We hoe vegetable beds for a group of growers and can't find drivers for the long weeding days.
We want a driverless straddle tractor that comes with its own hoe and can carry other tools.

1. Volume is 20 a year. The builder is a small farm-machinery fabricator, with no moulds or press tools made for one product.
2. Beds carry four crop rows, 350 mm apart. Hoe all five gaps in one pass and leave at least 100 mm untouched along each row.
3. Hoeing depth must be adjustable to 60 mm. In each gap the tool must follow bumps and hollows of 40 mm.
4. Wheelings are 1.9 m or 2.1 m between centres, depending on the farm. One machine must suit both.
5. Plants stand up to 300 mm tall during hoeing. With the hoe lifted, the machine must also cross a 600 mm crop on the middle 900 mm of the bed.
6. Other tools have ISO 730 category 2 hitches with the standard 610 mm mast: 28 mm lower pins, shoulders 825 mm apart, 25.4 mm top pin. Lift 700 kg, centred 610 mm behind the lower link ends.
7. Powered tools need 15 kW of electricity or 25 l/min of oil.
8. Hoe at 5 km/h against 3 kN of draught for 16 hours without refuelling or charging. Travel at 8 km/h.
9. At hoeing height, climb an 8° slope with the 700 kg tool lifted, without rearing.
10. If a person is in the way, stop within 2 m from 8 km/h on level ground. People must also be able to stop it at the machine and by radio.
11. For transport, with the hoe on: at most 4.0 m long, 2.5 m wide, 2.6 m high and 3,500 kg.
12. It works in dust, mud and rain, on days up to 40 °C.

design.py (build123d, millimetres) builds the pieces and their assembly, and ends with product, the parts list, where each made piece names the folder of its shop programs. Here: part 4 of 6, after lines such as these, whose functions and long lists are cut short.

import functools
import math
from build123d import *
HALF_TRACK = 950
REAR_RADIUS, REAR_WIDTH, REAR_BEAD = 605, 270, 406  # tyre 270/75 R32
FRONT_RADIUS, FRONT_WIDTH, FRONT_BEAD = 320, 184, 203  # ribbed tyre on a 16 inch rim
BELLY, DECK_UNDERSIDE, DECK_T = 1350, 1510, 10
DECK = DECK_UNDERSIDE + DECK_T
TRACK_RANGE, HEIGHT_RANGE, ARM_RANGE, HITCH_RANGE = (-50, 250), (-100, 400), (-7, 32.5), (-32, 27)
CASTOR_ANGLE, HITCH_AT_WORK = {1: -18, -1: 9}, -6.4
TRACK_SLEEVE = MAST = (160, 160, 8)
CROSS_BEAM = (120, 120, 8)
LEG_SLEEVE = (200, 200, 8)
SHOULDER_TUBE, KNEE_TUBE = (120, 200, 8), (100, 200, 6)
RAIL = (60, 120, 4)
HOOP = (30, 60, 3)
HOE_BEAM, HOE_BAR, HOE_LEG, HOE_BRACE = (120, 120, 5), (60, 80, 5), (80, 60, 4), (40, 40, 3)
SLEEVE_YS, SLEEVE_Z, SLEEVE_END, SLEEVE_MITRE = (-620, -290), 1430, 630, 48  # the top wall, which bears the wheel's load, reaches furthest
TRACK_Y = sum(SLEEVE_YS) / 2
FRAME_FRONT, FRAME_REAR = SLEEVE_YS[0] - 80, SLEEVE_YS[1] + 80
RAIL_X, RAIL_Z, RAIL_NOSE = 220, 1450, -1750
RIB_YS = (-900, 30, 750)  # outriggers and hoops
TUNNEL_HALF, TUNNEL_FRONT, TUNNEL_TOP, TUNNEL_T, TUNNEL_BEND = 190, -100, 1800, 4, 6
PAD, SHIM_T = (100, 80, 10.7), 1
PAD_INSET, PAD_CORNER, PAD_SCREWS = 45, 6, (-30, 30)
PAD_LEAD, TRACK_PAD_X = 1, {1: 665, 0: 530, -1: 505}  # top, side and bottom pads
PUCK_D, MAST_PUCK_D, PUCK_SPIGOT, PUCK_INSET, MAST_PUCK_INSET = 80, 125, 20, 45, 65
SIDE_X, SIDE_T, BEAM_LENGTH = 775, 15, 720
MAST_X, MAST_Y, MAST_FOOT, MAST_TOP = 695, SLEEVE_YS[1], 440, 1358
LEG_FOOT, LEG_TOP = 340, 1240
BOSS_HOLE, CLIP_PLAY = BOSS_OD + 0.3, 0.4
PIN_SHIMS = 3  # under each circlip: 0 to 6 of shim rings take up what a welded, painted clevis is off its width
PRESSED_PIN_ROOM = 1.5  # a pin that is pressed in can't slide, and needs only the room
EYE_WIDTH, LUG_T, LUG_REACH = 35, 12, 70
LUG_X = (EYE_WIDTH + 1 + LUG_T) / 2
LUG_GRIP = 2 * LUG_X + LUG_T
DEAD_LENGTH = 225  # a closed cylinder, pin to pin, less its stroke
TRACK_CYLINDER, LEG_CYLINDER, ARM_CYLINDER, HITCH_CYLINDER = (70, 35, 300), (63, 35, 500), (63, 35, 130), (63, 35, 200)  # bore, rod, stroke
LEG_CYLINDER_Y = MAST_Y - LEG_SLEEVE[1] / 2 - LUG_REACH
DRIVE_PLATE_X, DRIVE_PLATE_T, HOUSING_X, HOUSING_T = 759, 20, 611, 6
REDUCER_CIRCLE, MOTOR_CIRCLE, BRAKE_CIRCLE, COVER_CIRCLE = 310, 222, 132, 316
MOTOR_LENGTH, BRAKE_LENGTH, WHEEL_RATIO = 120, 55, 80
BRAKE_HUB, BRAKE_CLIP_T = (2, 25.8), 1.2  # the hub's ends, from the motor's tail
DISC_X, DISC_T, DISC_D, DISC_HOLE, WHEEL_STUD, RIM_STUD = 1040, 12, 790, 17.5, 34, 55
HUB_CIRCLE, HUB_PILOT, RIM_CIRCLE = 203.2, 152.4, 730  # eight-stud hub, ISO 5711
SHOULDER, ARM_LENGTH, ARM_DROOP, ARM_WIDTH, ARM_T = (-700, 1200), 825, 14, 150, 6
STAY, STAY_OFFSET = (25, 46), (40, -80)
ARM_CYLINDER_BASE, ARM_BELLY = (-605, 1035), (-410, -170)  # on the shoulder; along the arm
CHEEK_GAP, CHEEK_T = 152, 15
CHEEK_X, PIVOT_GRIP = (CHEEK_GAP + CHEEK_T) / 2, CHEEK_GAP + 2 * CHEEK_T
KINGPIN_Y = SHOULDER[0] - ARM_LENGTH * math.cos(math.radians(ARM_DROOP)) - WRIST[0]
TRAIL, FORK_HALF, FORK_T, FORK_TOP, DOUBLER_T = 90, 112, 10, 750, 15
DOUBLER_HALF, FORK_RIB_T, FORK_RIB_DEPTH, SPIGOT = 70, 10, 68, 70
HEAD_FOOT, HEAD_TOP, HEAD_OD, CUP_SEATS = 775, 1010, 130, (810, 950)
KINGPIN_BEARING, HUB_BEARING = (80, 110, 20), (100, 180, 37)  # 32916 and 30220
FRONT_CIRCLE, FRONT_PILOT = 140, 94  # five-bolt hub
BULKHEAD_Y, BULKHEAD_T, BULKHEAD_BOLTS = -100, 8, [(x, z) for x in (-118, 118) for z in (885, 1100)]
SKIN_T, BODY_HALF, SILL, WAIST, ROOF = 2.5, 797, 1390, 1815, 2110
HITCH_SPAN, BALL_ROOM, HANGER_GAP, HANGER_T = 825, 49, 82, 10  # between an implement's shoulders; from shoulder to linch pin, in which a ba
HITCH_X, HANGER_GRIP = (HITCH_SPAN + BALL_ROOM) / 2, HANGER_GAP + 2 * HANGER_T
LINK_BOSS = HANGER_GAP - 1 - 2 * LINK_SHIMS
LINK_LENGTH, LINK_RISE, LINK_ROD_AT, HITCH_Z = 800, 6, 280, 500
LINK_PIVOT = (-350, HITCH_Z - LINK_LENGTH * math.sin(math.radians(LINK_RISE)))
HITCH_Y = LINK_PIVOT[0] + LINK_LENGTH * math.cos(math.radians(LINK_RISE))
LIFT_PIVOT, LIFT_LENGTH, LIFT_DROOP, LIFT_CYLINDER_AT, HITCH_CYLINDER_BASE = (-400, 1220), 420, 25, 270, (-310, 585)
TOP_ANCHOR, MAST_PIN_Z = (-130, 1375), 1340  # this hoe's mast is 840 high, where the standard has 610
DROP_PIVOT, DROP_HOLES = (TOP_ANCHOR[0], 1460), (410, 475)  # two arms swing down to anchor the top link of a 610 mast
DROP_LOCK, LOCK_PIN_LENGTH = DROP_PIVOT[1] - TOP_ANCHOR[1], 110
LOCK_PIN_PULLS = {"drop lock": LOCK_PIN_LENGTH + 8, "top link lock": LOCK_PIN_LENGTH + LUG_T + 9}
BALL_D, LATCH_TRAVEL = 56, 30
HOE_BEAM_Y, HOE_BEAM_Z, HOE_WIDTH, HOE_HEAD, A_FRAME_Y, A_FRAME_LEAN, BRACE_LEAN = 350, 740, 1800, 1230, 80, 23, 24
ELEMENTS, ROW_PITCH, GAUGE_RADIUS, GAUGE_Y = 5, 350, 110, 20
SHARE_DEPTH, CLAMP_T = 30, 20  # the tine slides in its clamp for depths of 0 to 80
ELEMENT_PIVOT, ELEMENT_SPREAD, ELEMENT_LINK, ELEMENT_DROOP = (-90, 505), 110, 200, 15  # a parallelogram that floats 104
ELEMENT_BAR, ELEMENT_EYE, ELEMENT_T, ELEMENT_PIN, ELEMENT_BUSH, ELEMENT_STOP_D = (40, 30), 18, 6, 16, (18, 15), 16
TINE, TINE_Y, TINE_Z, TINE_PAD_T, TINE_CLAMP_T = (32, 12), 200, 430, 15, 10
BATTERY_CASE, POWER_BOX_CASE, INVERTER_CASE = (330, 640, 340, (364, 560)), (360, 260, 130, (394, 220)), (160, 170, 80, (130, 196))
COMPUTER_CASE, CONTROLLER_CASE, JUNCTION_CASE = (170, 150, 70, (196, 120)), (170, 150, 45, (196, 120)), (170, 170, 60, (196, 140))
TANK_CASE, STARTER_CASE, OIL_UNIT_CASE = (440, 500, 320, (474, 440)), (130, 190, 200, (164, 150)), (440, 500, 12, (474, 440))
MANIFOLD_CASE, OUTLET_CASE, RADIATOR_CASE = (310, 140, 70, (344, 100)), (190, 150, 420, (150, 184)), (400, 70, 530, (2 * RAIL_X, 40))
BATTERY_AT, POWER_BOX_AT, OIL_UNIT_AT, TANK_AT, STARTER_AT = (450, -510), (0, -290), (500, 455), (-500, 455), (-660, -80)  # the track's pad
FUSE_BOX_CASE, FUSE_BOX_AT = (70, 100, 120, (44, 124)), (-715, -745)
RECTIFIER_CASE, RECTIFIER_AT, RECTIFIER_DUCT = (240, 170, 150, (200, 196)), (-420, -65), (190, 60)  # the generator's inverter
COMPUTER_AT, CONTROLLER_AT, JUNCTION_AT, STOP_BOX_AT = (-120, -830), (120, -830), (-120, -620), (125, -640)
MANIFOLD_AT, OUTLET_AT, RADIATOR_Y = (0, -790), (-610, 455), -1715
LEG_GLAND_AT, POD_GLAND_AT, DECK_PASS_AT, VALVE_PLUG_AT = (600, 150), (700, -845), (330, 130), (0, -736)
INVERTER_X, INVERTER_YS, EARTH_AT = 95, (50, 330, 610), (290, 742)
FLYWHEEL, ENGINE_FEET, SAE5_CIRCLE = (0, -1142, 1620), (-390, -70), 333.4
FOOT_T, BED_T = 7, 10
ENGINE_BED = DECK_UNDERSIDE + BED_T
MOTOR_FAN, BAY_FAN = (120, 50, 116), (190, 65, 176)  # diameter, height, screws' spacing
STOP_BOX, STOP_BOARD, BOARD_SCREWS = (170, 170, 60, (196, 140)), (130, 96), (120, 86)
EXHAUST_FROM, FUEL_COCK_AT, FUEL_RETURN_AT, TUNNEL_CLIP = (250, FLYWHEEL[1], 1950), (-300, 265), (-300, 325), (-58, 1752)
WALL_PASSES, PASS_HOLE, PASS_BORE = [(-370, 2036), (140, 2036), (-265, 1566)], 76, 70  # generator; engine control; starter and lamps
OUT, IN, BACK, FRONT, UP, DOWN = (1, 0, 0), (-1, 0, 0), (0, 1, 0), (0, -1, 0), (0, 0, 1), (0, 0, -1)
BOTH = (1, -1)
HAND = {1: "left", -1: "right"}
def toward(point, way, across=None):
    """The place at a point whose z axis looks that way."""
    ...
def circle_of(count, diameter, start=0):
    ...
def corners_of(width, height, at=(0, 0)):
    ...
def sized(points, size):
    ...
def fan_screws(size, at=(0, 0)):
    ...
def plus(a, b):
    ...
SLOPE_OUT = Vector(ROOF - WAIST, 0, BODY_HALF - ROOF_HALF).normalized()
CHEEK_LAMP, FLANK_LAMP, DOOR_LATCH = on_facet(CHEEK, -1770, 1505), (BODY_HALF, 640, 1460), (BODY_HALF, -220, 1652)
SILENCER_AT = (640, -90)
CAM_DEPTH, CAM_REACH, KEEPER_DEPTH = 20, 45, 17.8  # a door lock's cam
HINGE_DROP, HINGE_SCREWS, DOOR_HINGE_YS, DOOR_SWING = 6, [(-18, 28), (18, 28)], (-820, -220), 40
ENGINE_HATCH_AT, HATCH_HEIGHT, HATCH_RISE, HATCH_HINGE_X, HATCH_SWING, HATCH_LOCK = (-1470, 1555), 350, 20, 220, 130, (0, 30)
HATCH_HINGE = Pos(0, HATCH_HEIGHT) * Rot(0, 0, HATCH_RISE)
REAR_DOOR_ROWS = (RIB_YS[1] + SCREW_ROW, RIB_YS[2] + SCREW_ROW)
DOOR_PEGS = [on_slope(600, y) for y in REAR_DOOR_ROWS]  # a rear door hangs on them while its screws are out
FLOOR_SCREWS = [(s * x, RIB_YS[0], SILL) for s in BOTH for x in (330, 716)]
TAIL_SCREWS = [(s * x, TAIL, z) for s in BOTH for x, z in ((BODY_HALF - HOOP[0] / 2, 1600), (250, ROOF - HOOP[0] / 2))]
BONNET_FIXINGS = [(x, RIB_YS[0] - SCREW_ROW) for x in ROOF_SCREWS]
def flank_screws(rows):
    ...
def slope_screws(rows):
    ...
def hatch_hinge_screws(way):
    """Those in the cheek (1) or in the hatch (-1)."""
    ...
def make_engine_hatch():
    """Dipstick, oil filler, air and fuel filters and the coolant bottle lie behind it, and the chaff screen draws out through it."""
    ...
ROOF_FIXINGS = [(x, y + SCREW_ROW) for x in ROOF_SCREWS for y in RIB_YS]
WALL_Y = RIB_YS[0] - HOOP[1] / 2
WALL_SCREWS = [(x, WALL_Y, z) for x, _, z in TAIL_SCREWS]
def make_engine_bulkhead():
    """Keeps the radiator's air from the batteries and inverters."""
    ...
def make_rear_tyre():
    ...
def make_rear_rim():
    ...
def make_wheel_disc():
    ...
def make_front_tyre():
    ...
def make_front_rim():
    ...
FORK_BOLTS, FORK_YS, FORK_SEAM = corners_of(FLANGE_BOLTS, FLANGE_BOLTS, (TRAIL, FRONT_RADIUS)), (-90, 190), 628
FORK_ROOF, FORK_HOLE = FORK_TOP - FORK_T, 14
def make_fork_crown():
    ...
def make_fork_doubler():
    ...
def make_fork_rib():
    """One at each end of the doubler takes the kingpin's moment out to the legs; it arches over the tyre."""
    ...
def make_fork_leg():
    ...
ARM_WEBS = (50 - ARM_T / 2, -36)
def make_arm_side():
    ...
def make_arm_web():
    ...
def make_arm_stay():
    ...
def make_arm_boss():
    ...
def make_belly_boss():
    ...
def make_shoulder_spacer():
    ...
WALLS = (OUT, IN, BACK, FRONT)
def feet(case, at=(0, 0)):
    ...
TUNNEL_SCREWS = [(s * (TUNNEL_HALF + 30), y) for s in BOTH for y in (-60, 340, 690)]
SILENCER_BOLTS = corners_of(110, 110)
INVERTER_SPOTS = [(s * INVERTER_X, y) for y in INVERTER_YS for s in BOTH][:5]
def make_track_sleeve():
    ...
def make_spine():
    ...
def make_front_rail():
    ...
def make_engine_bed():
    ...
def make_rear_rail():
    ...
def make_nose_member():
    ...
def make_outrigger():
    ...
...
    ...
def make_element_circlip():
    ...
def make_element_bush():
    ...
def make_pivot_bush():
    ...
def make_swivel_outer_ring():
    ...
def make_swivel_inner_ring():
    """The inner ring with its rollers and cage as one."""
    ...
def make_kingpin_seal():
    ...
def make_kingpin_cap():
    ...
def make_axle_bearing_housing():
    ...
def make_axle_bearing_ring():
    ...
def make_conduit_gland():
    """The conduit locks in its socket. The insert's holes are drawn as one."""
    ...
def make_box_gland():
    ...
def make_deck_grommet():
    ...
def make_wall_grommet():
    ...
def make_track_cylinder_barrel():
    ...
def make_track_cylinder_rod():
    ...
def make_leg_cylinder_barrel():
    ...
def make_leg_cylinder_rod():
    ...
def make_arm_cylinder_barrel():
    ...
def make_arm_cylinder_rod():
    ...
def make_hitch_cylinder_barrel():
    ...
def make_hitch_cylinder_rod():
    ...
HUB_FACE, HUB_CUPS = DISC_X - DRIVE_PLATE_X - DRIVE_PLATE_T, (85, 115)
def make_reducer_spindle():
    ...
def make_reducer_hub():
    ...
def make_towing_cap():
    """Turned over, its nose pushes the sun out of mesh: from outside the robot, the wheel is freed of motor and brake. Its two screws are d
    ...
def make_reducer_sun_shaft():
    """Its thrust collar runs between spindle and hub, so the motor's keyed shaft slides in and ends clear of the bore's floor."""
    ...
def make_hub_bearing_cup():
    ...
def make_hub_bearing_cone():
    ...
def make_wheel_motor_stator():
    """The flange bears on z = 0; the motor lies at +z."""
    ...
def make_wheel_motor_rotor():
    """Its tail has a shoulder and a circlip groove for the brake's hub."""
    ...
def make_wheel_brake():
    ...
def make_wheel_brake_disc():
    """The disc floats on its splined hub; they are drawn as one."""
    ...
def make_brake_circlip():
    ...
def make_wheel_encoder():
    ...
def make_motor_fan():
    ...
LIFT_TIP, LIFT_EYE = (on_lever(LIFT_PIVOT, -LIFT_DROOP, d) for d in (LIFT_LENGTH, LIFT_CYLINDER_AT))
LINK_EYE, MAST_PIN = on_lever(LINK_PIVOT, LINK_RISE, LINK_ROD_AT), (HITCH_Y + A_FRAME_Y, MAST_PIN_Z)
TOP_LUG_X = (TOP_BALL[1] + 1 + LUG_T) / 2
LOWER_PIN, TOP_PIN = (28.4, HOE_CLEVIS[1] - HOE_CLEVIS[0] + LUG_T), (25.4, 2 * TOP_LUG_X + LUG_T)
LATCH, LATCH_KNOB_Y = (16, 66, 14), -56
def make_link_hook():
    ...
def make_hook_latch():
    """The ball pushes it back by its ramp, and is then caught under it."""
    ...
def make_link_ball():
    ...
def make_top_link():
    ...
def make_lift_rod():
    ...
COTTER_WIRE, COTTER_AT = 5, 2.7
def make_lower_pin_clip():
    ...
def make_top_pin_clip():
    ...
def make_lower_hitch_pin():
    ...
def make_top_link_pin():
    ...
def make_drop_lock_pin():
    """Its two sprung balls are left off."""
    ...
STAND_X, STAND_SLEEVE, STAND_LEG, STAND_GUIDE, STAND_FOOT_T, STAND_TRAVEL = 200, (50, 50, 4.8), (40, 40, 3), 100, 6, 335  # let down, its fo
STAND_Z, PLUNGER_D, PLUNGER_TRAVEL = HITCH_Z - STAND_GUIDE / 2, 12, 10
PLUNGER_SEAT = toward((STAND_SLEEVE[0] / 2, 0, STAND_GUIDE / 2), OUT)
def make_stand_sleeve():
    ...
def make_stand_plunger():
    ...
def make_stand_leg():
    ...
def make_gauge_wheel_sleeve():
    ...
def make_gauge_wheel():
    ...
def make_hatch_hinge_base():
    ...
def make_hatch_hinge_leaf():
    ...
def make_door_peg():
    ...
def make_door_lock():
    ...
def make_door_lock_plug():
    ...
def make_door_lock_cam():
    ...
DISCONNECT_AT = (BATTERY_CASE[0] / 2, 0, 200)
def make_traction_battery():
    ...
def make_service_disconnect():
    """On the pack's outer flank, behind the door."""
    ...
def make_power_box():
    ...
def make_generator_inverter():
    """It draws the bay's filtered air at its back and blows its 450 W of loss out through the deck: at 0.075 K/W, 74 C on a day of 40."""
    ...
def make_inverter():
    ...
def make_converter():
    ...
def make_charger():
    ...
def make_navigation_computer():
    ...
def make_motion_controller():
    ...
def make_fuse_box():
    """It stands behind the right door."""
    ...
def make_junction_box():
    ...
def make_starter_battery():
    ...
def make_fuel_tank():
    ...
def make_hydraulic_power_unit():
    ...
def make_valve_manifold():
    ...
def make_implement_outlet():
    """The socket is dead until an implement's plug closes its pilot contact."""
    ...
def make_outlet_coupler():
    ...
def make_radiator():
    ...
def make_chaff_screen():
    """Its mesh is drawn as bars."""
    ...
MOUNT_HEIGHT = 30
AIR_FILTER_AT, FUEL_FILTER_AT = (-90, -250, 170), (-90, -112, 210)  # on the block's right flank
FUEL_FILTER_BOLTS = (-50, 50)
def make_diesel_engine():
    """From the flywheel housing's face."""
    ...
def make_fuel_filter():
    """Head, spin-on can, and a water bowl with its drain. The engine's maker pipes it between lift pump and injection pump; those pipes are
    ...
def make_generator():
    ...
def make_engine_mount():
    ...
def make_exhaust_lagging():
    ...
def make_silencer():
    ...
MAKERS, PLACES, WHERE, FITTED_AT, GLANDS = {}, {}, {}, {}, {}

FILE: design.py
BODIES, JOINS, JOINTS, LOOPS, STOPS, COUPLES, DRIVES, WHEELS = {"left leg": []}, [], [], [], [], [], [], []
HERE = Location()


class Bench:
    """One work place of the line. It puts copies in order, on a body, in its own frame; side -1 gives the mirror image of the left side."""

    def __init__(self, name, body, frame=HERE, side=1):
        self.name, self.body, self.frame, self.side, self.steps = name, body, frame, side, []

    def point(self, p):
        x, y, z = (self.frame * Pos(*p)).position
        return [round(v, 3) for v in (self.side * x, y, z)]

    def way(self, v):
        x, y, z = (Location((0, 0, 0), self.frame.orientation) * Pos(*v)).position
        return [round(c, 6) for c in (self.side * x, y, z)]

    def copy(self, make, place, body=None, **joins):
        place = self.frame * place
        if self.side < 0:
            (x, y, z), (a, b, c) = place.position, place.orientation
            place = Location((-x, y, z), (a, -b, -c))
        MAKERS[make.title] = make
        PLACES.setdefault(make, []).append(place)
        name = f"{make.title}-{len(PLACES[make])}"
        WHERE[name], FITTED_AT[name] = place, self
        BODIES.setdefault(body or self.body, []).append(name)
        JOINS.extend([name, other, kind] for kind, others in joins.items() for other in ([others] if isinstance(others, str) else others))
        return name

    def step(self, names, way, travel=60):
        """way: the side that they come from, or a list of moves from their place outward."""
        self.steps.append({"put": names, **({"path": [self.way(w) for w in way]} if isinstance(way, list) else {"from": self.way(way), "travel": travel})} if self.steps else {"put": names})
        return names

    def put(self, make, place=HERE, way=UP, body=None, travel=60, **joins):
        return self.step([self.copy(make, place, body, **joins)], way, travel)[0]

    def put_all(self, make, places, way=UP, body=None, travel=40, **joins):
        return self.step([self.copy(make, place, body, **joins) for place in places], way, travel)

    def fasten(self, make, points, way, body=None, travel=40):
        return self.put_all(make, [toward(p, way) for p in points], way, body, travel)

    def take(self, other, way, travel=600):
        self.steps.append({"group": other.name, "steps": other.steps})
        self.step(["@" + other.name], way, travel)

    def pin(self, make, grip, centre, way, body=None, clip_way=None, make_clip=make_circlip, **joins):
        """A pin from that side, and its shims and circlip from the other."""
        name = self.put(make, toward(Vector(centre) + Vector(way) * grip / 2, way), way, body, grip + 15, **joins)
        back, pressed = tuple(-Vector(way)), "press" in joins
        seat = toward(Vector(centre) - Vector(way) * grip / 2, back)
        if not pressed:
            self.put(make_pin_shims, seat, clip_way or back, body, 10)
        self.put(make_clip, seat * Pos(0, 0, (PRESSED_PIN_ROOM if pressed else PIN_SHIMS) + CLIP_PLAY + 0.02), clip_way or back, body, 10, snap=name)

    def hitch_pin(self, make, make_clip, grip, centre, way, peg, body):
        """A pin from that side, and its spring cotter from opposite its peg."""
        way, peg = Vector(way), Vector(peg)
        name = self.put(make, toward(way * grip / 2 + centre, way, peg), [way * (grip + 25), (0, 0, -60)], body)
        self.put(make_clip, toward(-way * (grip / 2 + COTTER_AT) + centre, way, peg), -peg, body, snap=name)

    def lock_pin(self, name, head):
        """A ball-lock pin, which is taken out by hand before the drop arms are swung."""
        self.joint(name, "slide", "chassis", head, OUT, (0, LOCK_PIN_PULLS[name]), comes_out=True)
        return self.put(make_drop_lock_pin, toward(head, OUT), [(LOCK_PIN_PULLS[name], 0, 0), (0, 0, -300)], name)

    def bush(self, boss, centre, length, make=make_pivot_bush):
        for s in BOTH:
            self.put(make, toward(Vector(centre) + (s * length / 2, 0, 0), (-s, 0, 0)), (s, 0, 0), press=boss)

    def in_panel(self, parts, nut_maker, inside, way, thickness, nut_way=None):
        """A fitting through a panel, with its nut behind."""
        place, back = toward(Vector(inside) + Vector(way) * thickness, way), tuple(-Vector(way))
        names = self.step([self.copy(make, place) for make in parts], way)
        self.put(nut_maker, toward(inside, back), nut_way or back, travel=40)
        return names[0]

    def joint(self, name, kind, on, at, axis, travel=None, **more):
        JOINTS.append({"name": name, "type": kind, "on": on, "moves": name, "at": self.point(at), "axis": self.way(axis), **({"range": list(travel)} if travel else {}), **more})

    def hinge(self, name, on, at, travel=None, **more):
        """A hinge across the robot, which turns the same way on both sides."""
        self.joint(name, "hinge", on, at, (self.side, 0, 0), travel, **more)

    def loop(self, a, b, at):
        LOOPS.append({"between": [a, b], "at": self.point(at), "axis": list(OUT)})

    def cylinder(self, makers, size, base, tip, across, bodies, way):
        axis = Vector(tip) - Vector(base)
        place = toward(base, axis, across)
        out = axis.length - size[2] - DEAD_LENGTH
        return self.step([self.copy(makers[0], place, bodies[0]), self.copy(makers[1], place * Pos(0, 0, out), bodies[1])], way, 120)

    def swinging_cylinder(self, name, makers, size, base, tip, across, on, moves, way):
        bodies, axis = (f"{name} barrel", f"{name} rod"), Vector(tip) - Vector(base)
        out = axis.length - size[2] - DEAD_LENGTH
        self.hinge(bodies[0], on, base, (-40, 40))
        self.joint(bodies[1], "slide", bodies[0], tip, axis.normalized(), (round(-out, 1), round(size[2] - out, 1)))
        self.loop(bodies[1], moves, tip)
        return self.cylinder(makers, size, base, tip, across, bodies, way)


def drive(joint, by, rated, peak, speed):
    DRIVES.append({"joint": joint, "by": by, "rated": rated, "peak": peak, "speed": speed, "brake": True})


def lug_pair(bench, make, pin_at, away, across, onto, offset=LUG_X, way=None):
    return bench.put_all(make, [toward(pin_at, away, across) * Pos(s * offset, 0, 0) for s in BOTH], way or away, weld=onto)


def round_tube(section, centre, along):
    """The four walls of a tube at a point of its axis: for each, the place on its outer face, with y along the tube."""
    across = [w for w in (*WALLS, UP, DOWN) if not Vector(w).dot(Vector(along))]
    return [(w, toward(Vector(centre) + Vector(w) * section[0] / 2, w, Vector(along).cross(Vector(w)))) for w in across]


def build_pad(section, place, body, s):
    """A pad with its inserts and shim, behind that place on a sleeve's wall."""
    bench = Bench(f"pad {len(PLACES.get(make_wear_pad, ())) + 1}", body, place * Pos(0, 0, -section[2] - SHIM_T), s)
    bench.put_all(make_pad_insert, [Pos(x, 0, 0) for x in PAD_SCREWS], DOWN, press=bench.put(make_wear_pad, Pos(0, 0, -PAD[2])))
    bench.put(make_pad_shim)
    return bench


TRACK_BASE, TRACK_TIP = (CROSS_BEAM[0] / 2 + LUG_REACH, TRACK_Y, SLEEVE_Z), (SIDE_X - LUG_REACH, TRACK_Y, SLEEVE_Z)
LEG_BASE = (MAST_X, LEG_CYLINDER_Y, MAST_TOP - LUG_REACH)
LEG_TIP = (MAST_X, LEG_CYLINDER_Y, LEG_BASE[2] - LEG_CYLINDER[2] - DEAD_LENGTH + HEIGHT_RANGE[0])


def beside(line, s, frame=HERE, body="chassis"):
    """The same line, worked on from one side."""
    bench = Bench(line.name, body, frame, s)
    bench.steps = line.steps
    return bench


def copies_in(steps):
    return [name for step in steps for name in (copies_in(step["steps"]) if "group" in step else step["put"]) if name[0] != "@"]


def weld_chassis(line):
    front = line.put(make_track_sleeve, toward((-SLEEVE_END, SLEEVE_YS[0], SLEEVE_Z), OUT))
    spine = line.put(make_spine, toward((0, SLEEVE_YS[0] + TRACK_SLEEVE[1] / 2, SLEEVE_Z), BACK), BACK, weld=front)
    for s in BOTH:
        lug_pair(beside(line, s), make_cylinder_lug, TRACK_BASE, OUT, UP, spine)
    rear = line.put(make_track_sleeve, toward((-SLEEVE_END, SLEEVE_YS[1], SLEEVE_Z), OUT), BACK, weld=spine)
    line.put_all(make_top_link_lug, [Pos(s * TOP_LUG_X, *DROP_PIVOT) for s in BOTH], BACK, weld=rear)
    bearers, noses = [front, rear], []
    for s in BOTH:
        side = beside(line, s)
        rails = [side.put(make_front_rail, toward((RAIL_X, RAIL_NOSE, RAIL_Z), BACK), FRONT, weld=front), side.put(make_rear_rail, toward((RAIL_X, FRAME_REAR, RAIL_Z), BACK), BACK, weld=rear)]
        bearers += rails + [side.put(make_outrigger, toward((RAIL_X + RAIL[0] / 2, y, RAIL_Z), OUT, BACK), OUT, weld=rails[y > 0]) for y in RIB_YS]
        noses.append(rails[0])
        side.put(make_engine_bed, Pos(RAIL_X, 0, DECK_UNDERSIDE), weld=rails[0])
        hanger = Bench(f"{HAND[s]} hanger", "chassis", Pos(HITCH_X, 0, 0), s)
        plates = [hanger.put(make_hitch_hanger, Pos((HANGER_GAP + HANGER_T) / 2, 0, BELLY), weld=[front, rear])]
        hanger.put(make_hanger_spacer, toward((HANGER_GAP / 2, *HITCH_CYLINDER_BASE), IN), IN, weld=plates[0])
        webs = hanger.put_all(make_hanger_web, [Pos(0, y, 785) for y in (HANGER_FRONT + 16, HANGER_FRONT + 84)], IN, weld=plates[0])  # a closed box, against side loads
        plates.append(hanger.put(make_hitch_hanger, Pos(-(HANGER_GAP + HANGER_T) / 2, 0, BELLY), IN, weld=[front, rear, *webs]))
        hanger.put(make_hanger_spacer, toward((-HANGER_GAP / 2, *HITCH_CYLINDER_BASE), OUT), BACK, weld=plates[1])
        line.take(hanger, DOWN)
    line.put(make_nose_member, toward((RAIL[0] / 2 - RAIL_X, RAIL_NOSE + 40, RAIL_Z), OUT, BACK), FRONT, weld=noses)
    deck = line.put(make_deck, Pos(0, 0, DECK - DECK_T / 2), weld=bearers)
    hoops = line.put_all(make_hoop, [Pos(0, y, DECK) * Rot(0, 0, 180 * (y < 0)) for y in RIB_YS], weld=deck)
    line.put_all(make_lock_keeper, [Pos(s * (BODY_HALF - KEEPER_DEPTH + 2.5), DOOR_LATCH[1], DECK) for s in BOTH], weld=deck)
    for s in BOTH:
        for hoop, peg in zip(hoops[1:], DOOR_PEGS):
            beside(line, s).put(make_door_peg, toward(peg, SLOPE_OUT, BACK), tuple(SLOPE_OUT), weld=hoop)
    rows, welded = REAR_DOOR_ROWS, len(line.steps)
    for s, outrigger in zip(BOTH, (bearers[4], bearers[9])):  # after painting
        side = beside(line, s)
        side.put_all(make_rivet_nut, [toward(p, DOWN) for p in FLOOR_SCREWS if p[0] > 0], DOWN, crimp=outrigger)
        for points, way in ((flank_screws(rows), OUT), (slope_screws(rows), tuple(SLOPE_OUT)), (sized(ROOF_FIXINGS + BONNET_FIXINGS, ROOF), UP), (TAIL_SCREWS, BACK), (WALL_SCREWS, FRONT)):
            side.step([side.copy(make_rivet_nut, toward(p, way), crimp=hoop) for hoop, y in zip(hoops, RIB_YS) for p in points if p[0] > 0 and abs(p[1] - y) < HOOP[1]], way)
    return welded


def build_leg(s):
    """The leg's sleeve and housing, with motor, brake, encoder and planetary hub."""
    leg, wheel, rotor = (f"{HAND[s]} {part}" for part in ("leg", "rear wheel", "rotor"))
    bench = Bench(leg, leg, Pos(0, 0, REAR_RADIUS), s)
    sleeve = bench.put(make_leg_sleeve, Pos(MAST_X, MAST_Y, LEG_FOOT - REAR_RADIUS))
    lug_pair(bench, make_cylinder_lug, Vector(LEG_TIP) - (0, 0, REAR_RADIUS), FRONT, OUT, sleeve)
    bench.put(make_lashing_eye, Pos(MAST_X - (LEG_SLEEVE[0] + LASHING_T) / 2, MAST_Y - LEG_SLEEVE[1] / 2, LEG_FOOT + LASHING_REACH + 8 - REAR_RADIUS), IN, weld=sleeve)
    walls = [bench.put(make_drive_plate, Pos(DRIVE_PLATE_X + DRIVE_PLATE_T / 2, 0, 0), BACK, weld=sleeve), bench.put(make_housing_plate, Pos(HOUSING_X + HOUSING_T / 2, 0, 0), BACK, weld=sleeve)]
    bench.put(make_housing_wrap, Pos(HOUSING_MID, 0, 0), BACK, weld=[sleeve, *walls])
    vent = beside(bench, s, Pos(HOUSING_MID, 0, REAR_RADIUS) * HOUSING_TOP.offset(4).location, leg)
    vent.put(make_motor_fan, Pos(HOUSING_FAN))
    vent.fasten(make_sensor_screw, sized(fan_screws(MOTOR_FAN, HOUSING_FAN), 4), UP)
    GLANDS[leg] = vent.in_panel([make_conduit_gland], make_gland_nut, (*HOUSING_GLAND, -4), UP, 4, [(0, 0, -25), (0, 230, -185), (-140, 0, 0)])

    flange = DRIVE_PLATE_X + DRIVE_PLATE_T
    hub, motor = toward((flange, 0, 0), OUT, BACK), toward((DRIVE_PLATE_X, 0, 0), IN, FRONT)
    seats = [hub * Pos(0, 0, HUB_CUPS[0]) * Rot(180, 0, 0), hub * Pos(0, 0, HUB_CUPS[1])]
    gears = [bench.copy(make_reducer_sun_shaft, hub, rotor), bench.copy(make_reducer_hub, hub, wheel), bench.copy(make_reducer_spindle, hub), bench.copy(make_towing_cap, hub * Pos(0, 0, HUB_FACE + 12), wheel)]
    bench.step(gears + [bench.copy(make_hub_bearing_cup, p, wheel) for p in seats] + [bench.copy(make_hub_bearing_cone, p) for p in seats], OUT)
    bench.fasten(make_reducer_bolt, [(flange + 18, *p) for p in circle_of(8, REDUCER_CIRCLE, 22.5)], OUT)
    machine = bench.step([bench.copy(make_wheel_motor_stator, motor), bench.copy(make_wheel_motor_rotor, motor, rotor)], IN)  # the keyed shaft slides into the sun, with paste against fretting
    bench.fasten(make_machine_bolt, [(DRIVE_PLATE_X - 12, *p) for p in circle_of(4, MOTOR_CIRCLE, 45)], IN)
    tail, end = motor * Pos(0, 0, MOTOR_LENGTH), motor * Pos(0, 0, MOTOR_LENGTH + BRAKE_LENGTH)
    bench.step([bench.copy(make_wheel_brake, tail), bench.copy(make_wheel_brake_disc, tail, rotor)], IN, 80)
    bench.put_all(make_brake_screw, [end * Pos(*p) for p in circle_of(3, BRAKE_CIRCLE, 30)], IN, travel=70)
    bench.put(make_brake_circlip, tail * Pos(0, 0, BRAKE_HUB[1]), IN, rotor, snap=machine[1])
    bench.put(make_wheel_encoder, end, IN)
    bench.put_all(make_hatch_screw, [end * Pos(k * 36, 0, 3) for k in BOTH], IN)

    bench.hinge(wheel, leg, (HALF_TRACK, 0, 0))
    bench.hinge(rotor, leg, (DRIVE_PLATE_X - MOTOR_LENGTH / 2, 0, 0))
    COUPLES.append({"follows": rotor, "drive": wheel, "ratio": -WHEEL_RATIO, "between": gears[:2], "unit": True})
    drive(wheel, machine, 2330, 4100, 237)
    return bench


def build_side(line, s):
    """The side frame with its leg, slid into the chassis' sleeves."""
    track, leg = f"{HAND[s]} track", f"{HAND[s]} leg"
    bench = Bench(f"{HAND[s]} side frame", track, side=s)
    wall = bench.put(make_side_plate, Pos(SIDE_X + SIDE_T / 2, TRACK_Y, SLEEVE_Z))
    lug_pair(bench, make_cylinder_lug, TRACK_TIP, IN, UP, wall)
    beams = bench.put_all(make_cross_beam, [toward((SIDE_X - BEAM_LENGTH, y, SLEEVE_Z), OUT) for y in SLEEVE_YS], IN, weld=wall)
    saddle = bench.put(make_saddle_plate, Pos(MAST_X, 0, MAST_TOP + SADDLE_T / 2), DOWN, weld=[wall, *beams])
    mast = bench.put(make_mast, Pos(MAST_X, MAST_Y, MAST_FOOT), DOWN, weld=saddle)
    lug_pair(bench, make_cylinder_lug, LEG_BASE, DOWN, OUT, saddle)
    root = toward((SIDE_X - KNEE_LENGTH, SHOULDER[0], MAST_TOP - KNEE_TUBE[0] / 2), OUT)
    bench.put(make_knee_cap, root, IN, weld=bench.put(make_knee_tube, root, DOWN, weld=[wall, saddle]))
    stub = bench.put(make_shoulder_tube, toward((SIDE_X + SIDE_T, SHOULDER[0], SHOULDER_TOP - SHOULDER_TUBE[0] / 2), OUT), OUT, weld=wall)
    for k, make, way in ((-1, make_inner_shoulder_cheek, DOWN), (1, make_outer_shoulder_cheek, OUT)):
        cheek = bench.put(make, Pos(HALF_TRACK + k * CHEEK_X, *SHOULDER), way, weld=stub)
        bench.put(make_shoulder_spacer, toward((HALF_TRACK + k * CHEEK_GAP / 2, *ARM_CYLINDER_BASE), (-k, 0, 0)), DOWN, weld=cheek)
    tails = [(beam, make_puck_shim, make_wear_puck, CROSS_BEAM, (SIDE_X - BEAM_LENGTH + PUCK_INSET, y, SLEEVE_Z), OUT) for beam, y in zip(beams, SLEEVE_YS)]
    for owner, make_shim, make_puck, *tail in [*tails, (mast, make_mast_puck_shim, make_mast_puck, MAST, (MAST_X, MAST_Y, MAST_FOOT + MAST_PUCK_INSET), UP)]:
        for way, place in round_tube(*tail):
            bench.put(make_shim, place, way)
            bench.put(make_puck, place * Pos(0, 0, SHIM_T), way, press=owner)

    bench.take(build_leg(s), DOWN, 850)
    for way, place in round_tube(LEG_SLEEVE, (MAST_X, MAST_Y, LEG_TOP - PAD_INSET), UP):
        bench.take(build_pad(LEG_SLEEVE, place, leg, s), [(0, 0, 95), (0, 200, 0) if way[0] else (-200, 0, 0)])
        bench.put_all(make_pad_screw, [place * Pos(x, 0, 0) for x in PAD_SCREWS], way, leg)
    lift = bench.cylinder((make_leg_cylinder_barrel, make_leg_cylinder_rod), LEG_CYLINDER, LEG_BASE, LEG_TIP, IN, (track, leg), [(0, -100, 0), (-300, 0, 0)])
    bench.pin(make_cylinder_pin, LUG_GRIP, LEG_BASE, IN)
    bench.pin(make_cylinder_pin, LUG_GRIP, LEG_TIP, IN, leg)

    side, drawn_out = beside(line, s), dict.fromkeys(copies_in(bench.steps), [s * TRACK_RANGE[1], 0, 0])
    spread = side.cylinder((make_track_cylinder_barrel, make_track_cylinder_rod), TRACK_CYLINDER, TRACK_BASE, TRACK_TIP, UP, ("chassis", track), OUT)
    side.pin(make_cylinder_pin, LUG_GRIP, TRACK_BASE, UP)
    side.take(bench, OUT)
    for y in SLEEVE_YS:  # with the frame drawn out, each pad slides in along its beam and is screwed fast
        for way, wall_place in round_tube(TRACK_SLEEVE, (0, y, SLEEVE_Z), OUT):
            place = Pos(TRACK_PAD_X[way[2]], 0, 0) * wall_place
            side.take(build_pad(TRACK_SLEEVE, place, "chassis", s), [(200, 0, 0), (0, 0, 200 if way == UP else -200)])
            side.steps[-1]["aside"] = drawn_out
            side.put_all(make_pad_screw, [place * Pos(x, 0, 0) for x in PAD_SCREWS], [Vector(way) * 20, (0, 0, -200)] if way[1] else way)
    side.pin(make_cylinder_pin, LUG_GRIP, TRACK_TIP, UP, track, [(0, 0, -12), (-130, 0, 0), (0, 0, -200)])
    for joint, on, at, way, travel in ((leg, track, (MAST_X, MAST_Y, LEG_TOP), DOWN, HEIGHT_RANGE), (track, "chassis", (SLEEVE_END, SLEEVE_YS[1], SLEEVE_Z), OUT, TRACK_RANGE)):
        if s > 0:
            side.joint(joint, "slide", joint, at, -Vector(way), travel, moves=on)
        else:
            side.joint(joint, "slide", on, at, way, travel)
    STOPS.extend({"joint": joint, "at": end, "between": pair} for joint, ends, pair in ((track, TRACK_RANGE, spread), (leg, HEIGHT_RANGE, lift)) for end in ends)
    drive(track, spread, 46700, 51900, 20)  # pulling, at 162 and 180 bar; the rams push harder
    drive(leg, lift, 35000, 38800, 30)


def build_castor(s):
    """Fork, wheel and kingpin."""
    castor, wheel, knuckle = (f"{HAND[s]} {part}" for part in ("castor", "front wheel", "knuckle"))
    swivel = Pos(HALF_TRACK, KINGPIN_Y, 0) * Rot(0, 0, s * CASTOR_ANGLE[s])
    hub = Bench(wheel, wheel, swivel * toward((0, TRAIL, FRONT_RADIUS), OUT, BACK), s)
    axle = hub.put(make_front_axle)
    hub.put(make_front_hub, weld=axle)
    _, tyre = hub.step([hub.copy(make_front_rim, HERE), hub.copy(make_front_tyre, HERE)], UP)
    hub.fasten(make_front_wheel_bolt, sized(circle_of(5, FRONT_CIRCLE, 90), 6), UP)
    for k in BOTH:
        seat = toward((0, 0, k * FORK_HALF), (0, 0, -k))
        collar, _ = hub.step([hub.copy(make_axle_bearing_ring, seat), hub.copy(make_axle_bearing_housing, seat, castor)], (0, 0, k))
        for place in SET_SCREWS:
            beside(hub, 1, WHERE[collar], wheel).put(make_set_screw, place, [Plane(place).z_dir * 75, (0, 0, -100)])
    bench = Bench(castor, castor, swivel, s)
    fork = bench.put(make_fork_crown)
    doubler = bench.put(make_fork_doubler, Pos(0, 0, FORK_ROOF), DOWN, weld=fork)
    kingpin = bench.put(make_kingpin, Pos(0, 0, FORK_TOP), weld=[fork, doubler])
    bench.put_all(make_fork_rib, [Pos(0, k * (DOUBLER_HALF + FORK_RIB_T / 2), 0) for k in BOTH], DOWN, travel=120, weld=[fork, doubler])
    bench.put_all(make_fork_leg, [Pos(k * (FORK_HALF + FORK_T / 2), 0, 0) for k in BOTH], DOWN, weld=fork)
    bench.take(hub, DOWN)
    for k in BOTH:
        bench.fasten(make_fork_bolt, [(k * (FORK_HALF + FORK_T), *p) for p in FORK_BOLTS], (k, 0, 0))
        bench.fasten(make_axle_plug, [(k * (FORK_HALF + FORK_T), TRAIL, FRONT_RADIUS)], (k, 0, 0))
    bench.joint(castor, "hinge", knuckle, (0, 0, CUP_SEATS[0]), UP)
    bench.hinge(wheel, castor, (0, TRAIL, FRONT_RADIUS))
    WHEELS.append([wheel, tyre])
    return bench, kingpin


def build_knuckle(s):
    knuckle, castor = f"{HAND[s]} knuckle", f"{HAND[s]} castor"
    bench = Bench(knuckle, knuckle, Pos(HALF_TRACK, KINGPIN_Y, 0), s)
    head = bench.put(make_kingpin_housing, Pos(0, 0, HEAD_FOOT))
    webs = [bench.put(make_knuckle_web, Pos(0, 0, z), travel=180, weld=head) for z in (850, 910)]
    cheeks = [bench.put(make_knuckle_cheek, Pos(k * CHEEK_X, 0, 0), (k, 0, 0), weld=webs) for k in BOTH]
    bench.put(make_knuckle_front, Pos(0, (KNUCKLE_FRONT + BULKHEAD_Y) / 2, 0), FRONT, weld=cheeks)
    fork, kingpin = build_castor(s)

    def bearing(z, way):
        seat = toward((0, 0, z), way)
        bench.step([bench.copy(make_swivel_outer_ring, seat, press=head), bench.copy(make_swivel_inner_ring, seat, castor, press=kingpin)], way)

    bearing(CUP_SEATS[0], DOWN)
    bench.put(make_kingpin_seal, Pos(0, 0, HEAD_FOOT), DOWN, press=head)
    bench.take(fork, DOWN)
    bearing(CUP_SEATS[1], UP)
    top = CUP_SEATS[1] + KINGPIN_BEARING[2]
    bench.put(make_kingpin_shim, Pos(0, 0, KINGPIN_TOP), UP, castor)
    bench.put(make_kingpin_end_plate, Pos(0, 0, top), UP, castor)
    bench.fasten(make_reducer_bolt, [(0, 0, top + 10)], UP, castor)
    bench.put(make_kingpin_cap, Pos(0, 0, HEAD_TOP), press=head)
    return bench


def fit_arm(line, s):
    track, arm, stay, knuckle = (f"{HAND[s]} {part}" for part in ("track", "arm", "stay", "knuckle"))
    shoulder, elbow = (HALF_TRACK, *SHOULDER), (HALF_TRACK, *plus(SHOULDER, STAY_OFFSET))
    slope, boss_length = Rot(ARM_DROOP, 0, 0), CHEEK_GAP - 1
    reach, ends = (slope * Pos(0, -ARM_LENGTH, 0)).position, [(0, 0, 0), (0, -ARM_LENGTH, 0)]
    bench, inside = Bench(arm, arm, Pos(*shoulder) * slope, s), ARM_WIDTH / 2 - ARM_T / 2
    sides = [bench.put(make_arm_side, Pos(-inside, 0, 0))]
    webs = bench.put_all(make_arm_web, [Pos(0, 0, z) for z in ARM_WEBS], OUT, weld=sides)
    sides.append(bench.put(make_arm_side, Pos(inside, 0, 0), OUT, weld=webs))
    for k, wall in zip((-1, 1), sides):
        bench.put(make_belly_boss, toward((k * (EYE_WIDTH + 1) / 2, *ARM_BELLY), (k, 0, 0)), (k, 0, 0), travel=80, weld=wall)
    link = Bench(stay, stay, Pos(*elbow) * slope, s)
    for shop, plates in ((bench, sides), (link, [link.put(make_arm_stay)])):
        bosses = shop.put_all(make_arm_boss, [toward((-boss_length / 2, y, 0), OUT) for _, y, _ in ends], OUT, travel=160, weld=plates)
        for boss, end in zip(bosses, ends):
            shop.bush(boss, end, boss_length)

    side, belly, base = beside(line, s, body=track), tuple((Pos(*shoulder) * slope * Pos(0, *ARM_BELLY)).position), (HALF_TRACK, *ARM_CYLINDER_BASE)
    side.take(bench, tuple(reach.normalized()))
    side.pin(make_arm_pin, PIVOT_GRIP, shoulder, OUT)
    side.take(link, DOWN, 200)
    side.pin(make_arm_pin, PIVOT_GRIP, elbow, OUT)
    ram = side.swinging_cylinder(arm, (make_arm_cylinder_barrel, make_arm_cylinder_rod), ARM_CYLINDER, base, belly, OUT, track, arm, DOWN)
    side.pin(make_arm_pin, PIVOT_GRIP, base, OUT)
    side.pin(make_arm_pin, PIVOT_GRIP, belly, OUT, arm)
    side.take(build_knuckle(s), FRONT)
    for pivot in (shoulder, elbow):
        side.pin(make_arm_pin, PIVOT_GRIP, reach + pivot, OUT, knuckle)
    side.hinge(arm, track, shoulder, ARM_RANGE)
    side.hinge(stay, track, elbow, ARM_RANGE)
    side.hinge(knuckle, arm, reach + shoulder, (-ARM_RANGE[1], -ARM_RANGE[0]))
    side.loop(stay, knuckle, reach + elbow)
    drive(arm, ram, 6000, 6700, 2.5)  # pulling, on the shortest lever


def fit_rear_wheel(line, s):
    wheel = f"{HAND[s]} rear wheel"
    side = beside(line, s, Pos(0, 0, REAR_RADIUS), wheel)
    tyre = line.copy(make_rear_tyre, toward((s * HALF_TRACK, 0, REAR_RADIUS), OUT), wheel)
    side.step([side.copy(make_rear_rim, toward((HALF_TRACK, 0, 0), OUT)), tyre], OUT)
    side.put(make_wheel_disc, toward((DISC_X, 0, 0), OUT), OUT)
    side.fasten(make_wheel_nut, [(DISC_X + DISC_T, *p) for p in circle_of(8, HUB_CIRCLE) + circle_of(8, RIM_CIRCLE, 22.5)], OUT)
    WHEELS.append([wheel, tyre])


def fit_hitch(line, s):
    link, lift, rod = (f"{HAND[s]} {part}" for part in ("lower link", "lift arm", "lift rod"))
    side = beside(line, s, Pos(HITCH_X, 0, 0))
    for body, pivot, angle, make_boss, boss_length in ((link, LINK_PIVOT, LINK_RISE, make_link_boss, LINK_BOSS), (lift, LIFT_PIVOT, -LIFT_DROOP, make_hitch_boss, HANGER_GAP - 1)):
        bench = Bench(body, body, Pos(HITCH_X, *pivot) * Rot(angle, 0, 0), s)
        boss = bench.put(make_boss, toward((-boss_length / 2, 0, 0), OUT))
        if body == link:
            walls, end, latch = [bench.put(make_lower_link, Pos(k * LUG_X, 0, 0), (k, 0, 0), weld=boss) for k in BOTH], Pos(0, LINK_LENGTH, 0), f"{HAND[s]} hook latch"
            bench.put(make_link_web, Pos(0, 0, LINK_WEB_T / 2 - LINK_HALF), DOWN, weld=walls)
            hook = bench.step([bench.copy(make_link_hook, end, weld=walls), bench.copy(make_hook_latch, end, latch)], BACK, 80)
            bench.joint(latch, "slide", link, (0, LINK_LENGTH + LATCH_KNOB_Y, (BALL_D + LATCH[2]) / 2), FRONT, (0, LATCH_TRAVEL), holds_by=hook)
            STOPS.extend({"joint": latch, "at": at, "between": hook} for at in (0, LATCH_TRAVEL))
        else:
            for k in BOTH:
                bench.put(make_lift_arm_plate, Pos(k * LUG_X, 0, 0), (k, 0, 0), weld=boss)
        bench.bush(boss, (0, 0, 0), boss_length)
        side.take(bench, BACK)
        if body == link:
            side.put_all(make_link_shims, [toward((k * LINK_BOSS / 2, *pivot), (k, 0, 0)) for k in BOTH], DOWN, link, 80)
        side.pin(make_hanger_pin, HANGER_GRIP, (0, *pivot), IN)
    ram = side.swinging_cylinder(f"{HAND[s]} hitch", (make_hitch_cylinder_barrel, make_hitch_cylinder_rod), HITCH_CYLINDER, (0, *HITCH_CYLINDER_BASE), (0, *LIFT_EYE), IN, "chassis", lift, [Vector(BACK).rotate(Axis.X, -16) * 220, (-120, 0, 0), (0, 1100, 0)])
    side.pin(make_hanger_pin, HANGER_GRIP, (0, *HITCH_CYLINDER_BASE), IN)
    side.pin(make_cylinder_pin, LUG_GRIP, (0, *LIFT_EYE), IN, lift)
    side.put(make_lift_rod, toward((0, *LIFT_TIP), Vector(0, *LINK_EYE) - Vector(0, *LIFT_TIP)), [(0, 100, 20), (0, 100, 150)], rod)
    side.pin(make_cylinder_pin, LUG_GRIP, (0, *LIFT_TIP), IN, lift)
    side.pin(make_cylinder_pin, LUG_GRIP, (0, *LINK_EYE), IN, link)
    side.hinge(link, "chassis", (0, *LINK_PIVOT), HITCH_RANGE)
    side.hinge(lift, "chassis", (0, *LIFT_PIVOT), (-27, 16.5))
    side.hinge(rod, lift, (0, *LIFT_TIP), (-35, 37))
    side.loop(rod, link, (0, *LINK_EYE))
    if s > 0:  # the torque of both rams at the top of the lift; only the left one is named
        drive(link, ram, 12600, 14000, 15)


def fit_drop_arms(line):
    pivot, lock, bodies = (0, *DROP_PIVOT), (HANGER_GRIP / 2, DROP_PIVOT[0] + DROP_LOCK, DROP_PIVOT[1]), {}
    for s in BOTH:
        name = f"{HAND[s]} drop arm"
        bench = Bench(name, name, Pos((HANGER_GRIP - LUG_T) / 2, *DROP_PIVOT), s)
        bodies[name] = bench.put(make_drop_arm)
        bench.put(make_drop_arm_pad, Pos(-LUG_T, 0, 0), IN, weld=bodies[name])
        line.take(bench, DOWN)
    line.pin(make_hanger_pin, HANGER_GRIP, pivot, OUT)
    bolt_in = line.lock_pin("drop lock", lock)
    for name, arm in bodies.items():
        line.hinge(name, "chassis", pivot, (-90, 0), holds_by=[bolt_in, arm], after=LOCK_PIN_PULLS)

def build_element(hoe, beam, k):
    """A head that is clamped to the beam, and a carrier that trails it on two links and rides on its own gauge wheel."""
    wheel, carrier, links = f"gauge wheel {k + 1}", f"element {k + 1} carrier", [f"element {k + 1} {level} link" for level in ("upper", "lower")]
    spot, cheeks = hoe.frame * Pos((k - (ELEMENTS - 1) / 2) * ROW_PITCH, HOE_BEAM_Y, 0), [Pos(s * ELEMENT_X, 0, 0) for s in BOTH]
    body, axle = Bench(carrier, carrier, spot), Vector(0, GAUGE_Y, GAUGE_Z)
    stems = body.put_all(make_element_body, cheeks, weld=body.put(make_gauge_fork, Pos(axle)))
    body.put(make_tine_pad, toward((0, TINE_Y, TINE_Z), BACK), BACK, weld=stems)
    body.step([body.copy(make_gauge_wheel, toward(axle, OUT), wheel), body.copy(make_gauge_wheel_sleeve, toward(axle, OUT))], DOWN, 150)
    body.fasten(make_gauge_axle_bolt, [axle + (GAUGE_FORK_HALF + GAUGE_STRAP[0], 0, 0)], OUT, travel=140)
    body.fasten(make_lock_nut, [axle - (GAUGE_FORK_HALF + GAUGE_STRAP[0], 0, 0)], IN)
    tine = Bench(f"tine {k + 1}", carrier, spot)
    tine.put(make_spring_tine)
    tine.put(make_duckfoot_share, SHARE_PLACE, FRONT)
    foot, clamp = beside(tine, 1, spot * TINE_FOOT.location, carrier), beside(body, 1, spot * toward((0, TINE_Y + TINE_PAD_T + TINE[1], TINE_Z), BACK), carrier)
    foot.fasten(make_share_screw, sized(SHARE_SCREWS, SHARE_T), UP)
    foot.fasten(make_share_nut, sized(SHARE_SCREWS, -TINE[1]), DOWN)
    body.take(tine, BACK)
    clamp.put(make_tine_clamp)
    clamp.fasten(make_tine_bolt, sized(TINE_BOLTS, TINE_CLAMP_T), UP)

    bench = Bench(f"element {k + 1}", "hoe", spot)
    heads = bench.put_all(make_element_head, cheeks, DOWN, weld=bench.put(make_element_seat, Pos(0, 0, ELEMENT_TOP)))
    peg, travel = bench.put(make_element_stop, toward((0, *ELEMENT_STOP), OUT), OUT, travel=70, weld=heads), (0, 2 * ELEMENT_DROOP)
    for link, front, rear, end in zip(links, HEAD_PINS, BODY_PINS, travel):
        shop = Bench(link, link, spot)
        bar = shop.put(make_element_link, toward((0, *front), Vector(0, *rear) - Vector(0, *front)))
        for eye in (front, rear):
            shop.bush(bar, (0, *eye), ELEMENT_BAR[0], make_element_bush)
        bench.take(shop, tuple(Vector(BACK).rotate(Axis.X, -ELEMENT_DROOP)), 250)
        bench.pin(make_element_pin, ELEMENT_GRIP, (0, *front), OUT, make_clip=make_element_circlip, press=heads[0])
        bench.hinge(link, "hoe", (0, *front), travel, **({} if end else {"holds_by": "load"}))
        STOPS.append({"joint": links[0], "at": end, "between": [bar, peg]})
    bench.take(body, BACK)
    for rear in BODY_PINS:
        bench.pin(make_element_pin, ELEMENT_GRIP, (0, *rear), OUT, carrier, make_clip=make_element_circlip, press=stems[0])
    bench.hinge(carrier, links[0], (0, *BODY_PINS[0]), (-travel[1], 0))
    bench.loop(links[1], carrier, (0, *BODY_PINS[1]))
    bench.hinge(wheel, carrier, axle)
    hoe.take(bench, DOWN)
    top = beside(hoe, 1, spot, "hoe")
    top.put(make_element_clamp, Pos(0, 0, HOE_BEAM_TOP))
    top.fasten(make_clamp_bolt, sized(CLAMP_BOLTS, HOE_BEAM_TOP + CLAMP_T), UP, travel=170)


def fit_hoe(line):
    hoe = Bench("hoe", "hoe", Pos(0, HITCH_Y, 0))
    beam = hoe.put(make_hoe_beam, toward((-HOE_WIDTH / 2, HOE_BEAM_Y, HOE_BEAM_Z), OUT))
    plates = [hoe.put(make_hoe_draw_plate, Pos(s * x, 0, HITCH_Z), (s, 0, 0), travel=520, weld=beam) for x in HOE_CLEVIS for s in BOTH]
    bar = hoe.put(make_hoe_cross_bar, toward((-HOE_BAR_HALF, A_FRAME_Y, HITCH_Z), OUT), FRONT, weld=plates[:2])
    spread, sweep_back = 46 + (HOE_HEAD - HOE_BAR_TOP) * math.tan(math.radians(A_FRAME_LEAN)), Rot(0, 0, -90) * Rot(0, BRACE_LEAN, 0)
    struts = [hoe.put(make_hoe_frame_leg, Pos(0, A_FRAME_Y, 0) * Rot(0, 0, turn) * Pos(-spread, 0, HOE_BAR_TOP) * Rot(0, A_FRAME_LEAN, 0), FRONT, weld=bar) for turn in (0, 180)]
    struts += hoe.put_all(make_hoe_brace, [Pos(s * 80, HOE_BEAM_Y, HOE_BEAM_TOP) * sweep_back for s in BOTH], weld=beam)
    head = hoe.put(make_hoe_head_plate, Pos(0, A_FRAME_Y, HOE_HEAD + LUG_T / 2), weld=struts)
    lug_pair(hoe, make_hoe_mast_lug, (0, A_FRAME_Y, MAST_PIN_Z), UP, OUT, head, TOP_LUG_X)
    at = (STAND_X, A_FRAME_Y - (HOE_BAR[1] + STAND_SLEEVE[1]) / 2, STAND_Z)
    knob = Pos(at) * PLUNGER_SEAT
    sleeve, leg, plunger = hoe.step([hoe.copy(make_stand_sleeve, Pos(at), weld=bar), hoe.copy(make_stand_leg, Pos(at), "hoe stand"), hoe.copy(make_stand_plunger, knob, "stand plunger")], FRONT)
    hoe.joint("stand plunger", "slide", "hoe", knob.position, OUT, (0, PLUNGER_TRAVEL), holds_by=[sleeve, plunger])
    hoe.joint("hoe stand", "slide", "hoe", at, DOWN, (0, STAND_TRAVEL), holds_by=[plunger, leg], after={"stand plunger": PLUNGER_TRAVEL})
    for joint, part, travel in (("stand plunger", plunger, PLUNGER_TRAVEL), ("hoe stand", leg, STAND_TRAVEL)):
        STOPS.extend({"joint": joint, "at": end, "between": [sleeve, part]} for end in (0, travel))
    for k in range(ELEMENTS):
        build_element(hoe, beam, k)
    for s in BOTH:
        hoe.put(make_link_ball, toward((s * HITCH_X, 0, HITCH_Z), OUT), FRONT)
        hoe.hitch_pin(make_lower_hitch_pin, make_lower_pin_clip, LOWER_PIN[1], (s * HITCH_X, 0, HITCH_Z), (s, 0, 0), UP, "hoe")
    link = beside(line, 1, Rot(LINK_RISE, 0, 0))
    link.take(hoe, [(0, 0, 70), (0, 600, 0)])
    line.steps[-1]["aside"] = {nth("Hook latch", s): link.way((0, -LATCH_TRAVEL, 0)) for s in BOTH}
    line.put(make_top_link, toward((0, *TOP_ANCHOR), Vector(0, *MAST_PIN) - Vector(0, *TOP_ANCHOR)), [(0, 900, 0)], "top link")
    line.lock_pin("top link lock", (TOP_PIN[1] / 2, *TOP_ANCHOR))
    line.hitch_pin(make_top_link_pin, make_top_pin_clip, TOP_PIN[1], (0, *MAST_PIN), OUT, DOWN, "hoe")
    line.hinge("hoe", "left lower link", (HITCH_X, HITCH_Y, HITCH_Z), (-35, 42))
    line.hinge("top link", "chassis", (0, *TOP_ANCHOR), (-46, 33))
    line.loop("hoe", "right lower link", (-HITCH_X, HITCH_Y, HITCH_Z))
    line.loop("top link", "hoe", (0, *MAST_PIN))


def bolt_down(bench, make, size, place, screw, way=UP, fittings=(), travel=40):
    name = bench.step([bench.copy(make, place), *(bench.copy(part, place * spot) for part, spot in fittings)], way)[0]
    bench.put_all(screw, [place * Pos(*p, FOOT_T) for p in feet(size)], tuple(Plane(place).z_dir), travel=travel)
    return name


def build_stop_box():
    bench = Bench("stop box", "chassis", Pos(*STOP_BOX_AT, DECK))
    bench.put(make_stop_box)
    for x in STOP_GLANDS:
        bench.in_panel([make_box_gland], make_box_gland_nut, (x, STOP_BOX[1] / 2 - STOP_BOX_WALL, GLAND_Z), BACK, STOP_BOX_WALL)
    bench.put(make_stop_board, Pos(*BOARD_AT, BOARD_Z))
    bench.fasten(make_board_screw, sized(corners_of(*BOARD_SCREWS, BOARD_AT), BOARD_Z + 1.6), UP)
    return bench


def fit_power(line):
    """Everything under the covers."""
    bolt_down(line, make_valve_manifold, MANIFOLD_CASE, toward((*MANIFOLD_AT, DECK_UNDERSIDE), DOWN), make_frame_bolt, DOWN)
    couplers = [(make_outlet_coupler, toward((OUTLET_CASE[0] / 2, -44, z), OUT)) for z in (210, 380)]
    bolt_down(line, make_implement_outlet, OUTLET_CASE, toward((*OUTLET_AT, DECK_UNDERSIDE), DOWN), make_frame_bolt, DOWN, couplers)
    for make, size, at in ((make_navigation_computer, COMPUTER_CASE, COMPUTER_AT), (make_motion_controller, CONTROLLER_CASE, CONTROLLER_AT), (make_junction_box, JUNCTION_CASE, JUNCTION_AT),
                           (make_fuse_box, FUSE_BOX_CASE, FUSE_BOX_AT), (make_generator_inverter, RECTIFIER_CASE, RECTIFIER_AT)):
        bolt_down(line, make, size, Pos(*at, DECK), make_panel_screw, travel=size[2] + 40)
    line.take(build_stop_box(), UP)
    line.fasten(make_panel_screw, sized(feet(STOP_BOX, STOP_BOX_AT), DECK + FOOT_T), UP)
    wall = line.put(make_engine_bulkhead, Pos(0, WALL_Y - SKIN_T / 2, 0), FRONT)
    line.fasten(make_panel_screw, outside(WALL_SCREWS, FRONT), FRONT)
    line.put_all(make_wall_grommet, [toward((x, WALL_Y - SKIN_T / 2, z), FRONT) for x, z in WALL_PASSES], FRONT, snap=wall)
    mounts = [(s * RAIL_X, FLYWHEEL[1] + y) for s in BOTH for y in ENGINE_FEET]
    line.fasten(make_engine_mount, sized(mounts, ENGINE_BED), UP)
    genset = Bench("generator set", "chassis", Pos(*FLYWHEEL))
    engine, _ = genset.step([genset.copy(make_diesel_engine, HERE), genset.copy(make_fuel_filter, Pos(FUEL_FILTER_AT))], UP)
    genset.fasten(make_frame_bolt, [Vector(FUEL_FILTER_AT) + (-FOOT_T, y, 0) for y in FUEL_FILTER_BOLTS], IN)
    genset.put(make_generator, HERE, BACK)
    genset.fasten(make_machine_bolt, [(x, 12, z) for x, z in circle_of(8, SAE5_CIRCLE, 22.5)], BACK)
    line.take(genset, UP)
    line.fasten(make_machine_bolt, sized(mounts, ENGINE_BED + MOUNT_HEIGHT + 12), UP)
    slot = (0, RADIATOR_Y + SCREEN_Y, ENGINE_BED + CORE_Z)
    cooler = line.step([line.copy(make_radiator, Pos(0, RADIATOR_Y, ENGINE_BED)), line.copy(make_chaff_screen, Pos(slot), "chaff screen")], UP)
    line.fasten(make_frame_bolt, sized(feet(RADIATOR_CASE, (0, RADIATOR_Y)), ENGINE_BED + FOOT_T), UP)
    line.joint("chaff screen", "slide", "chassis", slot, IN, (0, CORE[0]), holds_by=cooler, comes_out=True, after={"hatch lock": 90, "engine hatch": HATCH_SWING})
    STOPS.append({"joint": "chaff screen", "at": 0, "between": cooler})
    line.put(make_intake_duct, HERE, FRONT)
    line.fasten(make_panel_screw, outside(DUCT_SCREWS, FRONT), FRONT)

    tunnel = Bench("tunnel", "chassis", Pos(0, 0, DECK))
    arch = tunnel.put(make_tunnel)
    end = tunnel.put(make_tunnel_end, Pos(0, TUNNEL_FRONT - TUNNEL_T / 2, 0), FRONT, weld=arch)
    tunnel.put_all(make_tunnel_nut, [toward((x, TUNNEL_FRONT - TUNNEL_T, z), FRONT) for x, z in FUSE_HATCH_SCREWS], FRONT, press=end)
    tunnel.put_all(make_tunnel_nut, [toward((*p, TUNNEL_TOP - DECK), DOWN) for spot in INVERTER_SPOTS for p in feet(INVERTER_CASE, spot)], DOWN, press=arch)
    tunnel.put(make_tunnel_nut, toward((-TUNNEL_HALF, TUNNEL_CLIP[0], TUNNEL_CLIP[1] - DECK), OUT), OUT, press=arch)
    for make, spot in zip((make_inverter, make_inverter, make_inverter, make_converter, make_charger), INVERTER_SPOTS):
        bolt_down(tunnel, make, INVERTER_CASE, Pos(*spot, TUNNEL_TOP + TUNNEL_T - DECK), make_panel_screw)
    line.take(tunnel, BACK)
    line.fasten(make_earth_screw, [(*EARTH_AT, DECK + 1)], UP)  # on the bonding lead's ring
    line.fasten(make_frame_bolt, sized(TUNNEL_SCREWS, DECK + TUNNEL_T), UP)
    for s in BOTH:
        side = beside(line, s)
        GLANDS[f"{HAND[s]} deck"] = side.in_panel([make_conduit_gland], make_gland_nut, (*LEG_GLAND_AT, DECK), DOWN, DECK_T)
        GLANDS[f"{HAND[s]} pod"] = side.in_panel([make_box_gland], make_box_gland_nut, (*POD_GLAND_AT, DECK), DOWN, DECK_T)
        side.put(make_deck_grommet, Pos(*DECK_PASS_AT, DECK - DECK_T / 2), snap="Deck-1")
        bolt_down(line, make_traction_battery, BATTERY_CASE, Pos(s * BATTERY_AT[0], BATTERY_AT[1], DECK) * Rot(0, 0, 90 - 90 * s), make_frame_bolt, UP, [(make_service_disconnect, toward(DISCONNECT_AT, OUT))])
    for make, size, at in ((make_power_box, POWER_BOX_CASE, POWER_BOX_AT), (make_starter_battery, STARTER_CASE, STARTER_AT)):
        bolt_down(line, make, size, Pos(*at, DECK), make_frame_bolt)
    exhaust = Bench("exhaust", "chassis", Pos(*EXHAUST_FROM))
    pipe = exhaust.put(make_exhaust_pipe, clamp=engine)
    exhaust.steps.append({"put": [exhaust.copy(make_exhaust_lagging, HERE, tie=pipe)], "in_place": "wound"})
    line.take(exhaust, [(0, 230, 0), (0, 0, -40), (0, 1700, 0)])
    for make, size, at in ((make_hydraulic_power_unit, OIL_UNIT_CASE, OIL_UNIT_AT), (make_fuel_tank, TANK_CASE, TANK_AT)):
        bolt_down(line, make, size, Pos(*at, DECK), make_frame_bolt, [(0, 0, 60), (0, -110, 0), (0, 0, 700)])
    line.put(make_silencer, Pos(*SILENCER_AT, DECK), [(30, 0, 0), (0, 0, 400)], clamp=pipe)
    line.fasten(make_frame_bolt, [(*plus(SILENCER_AT, p), DECK + FOOT_T) for p in SILENCER_BOLTS], UP)


def outside(points, way):
    return [Vector(p) + Vector(way) * SKIN_T for p in points]


def fit_lock(panel, name, inside, way, up):
    """A quarter-turn lock, shut with its cam down; the cam is screwed on behind the nut."""
    back = tuple(-Vector(way))
    seat = toward(Vector(inside) + Vector(way) * SKIN_T, way, Vector(up) * panel.side)
    unit = panel.step([panel.copy(make_door_lock, seat), panel.copy(make_door_lock_plug, seat, name)], way)
    panel.put(make_panel_nut, toward(inside, back), back)
    panel.put(make_door_lock_cam, seat, back, name)
    panel.fasten(make_cover_screw, [Vector(inside) - Vector(way) * (CAM_DEPTH + 2)], back, name)
    panel.joint(name, "hinge", panel.body, inside, way, (0, 90), holds_by=unit)
    return {name: 90}


def fit_engine_hatch(cheek):
    hatch = Bench("engine hatch", "engine hatch", cheek.frame)
    hatch.put(make_engine_hatch)
    edge = beside(hatch, 1, cheek.frame * HATCH_HINGE, hatch.body)
    for s in BOTH:
        at = (s * HATCH_HINGE_X, 0, SKIN_T + HINGE_DROP)
        unit = edge.step([edge.copy(make_hatch_hinge_base, toward(at, DOWN, IN), cheek.body), edge.copy(make_hatch_hinge_leaf, toward(at, DOWN, OUT))], UP)
    hatch.fasten(make_sensor_screw, sized(hatch_hinge_screws(-1), 0), DOWN)
    cheek.take(hatch, UP)
    cheek.fasten(make_sensor_screw, sized(hatch_hinge_screws(1), 0), DOWN)
    unlocked = fit_lock(beside(cheek, 1, cheek.frame, hatch.body), "hatch lock", (*HATCH_LOCK, 0), UP, BACK)
    edge.joint(hatch.body, "hinge", cheek.body, at, IN, (0, HATCH_SWING), holds_by=unit, after=unlocked)
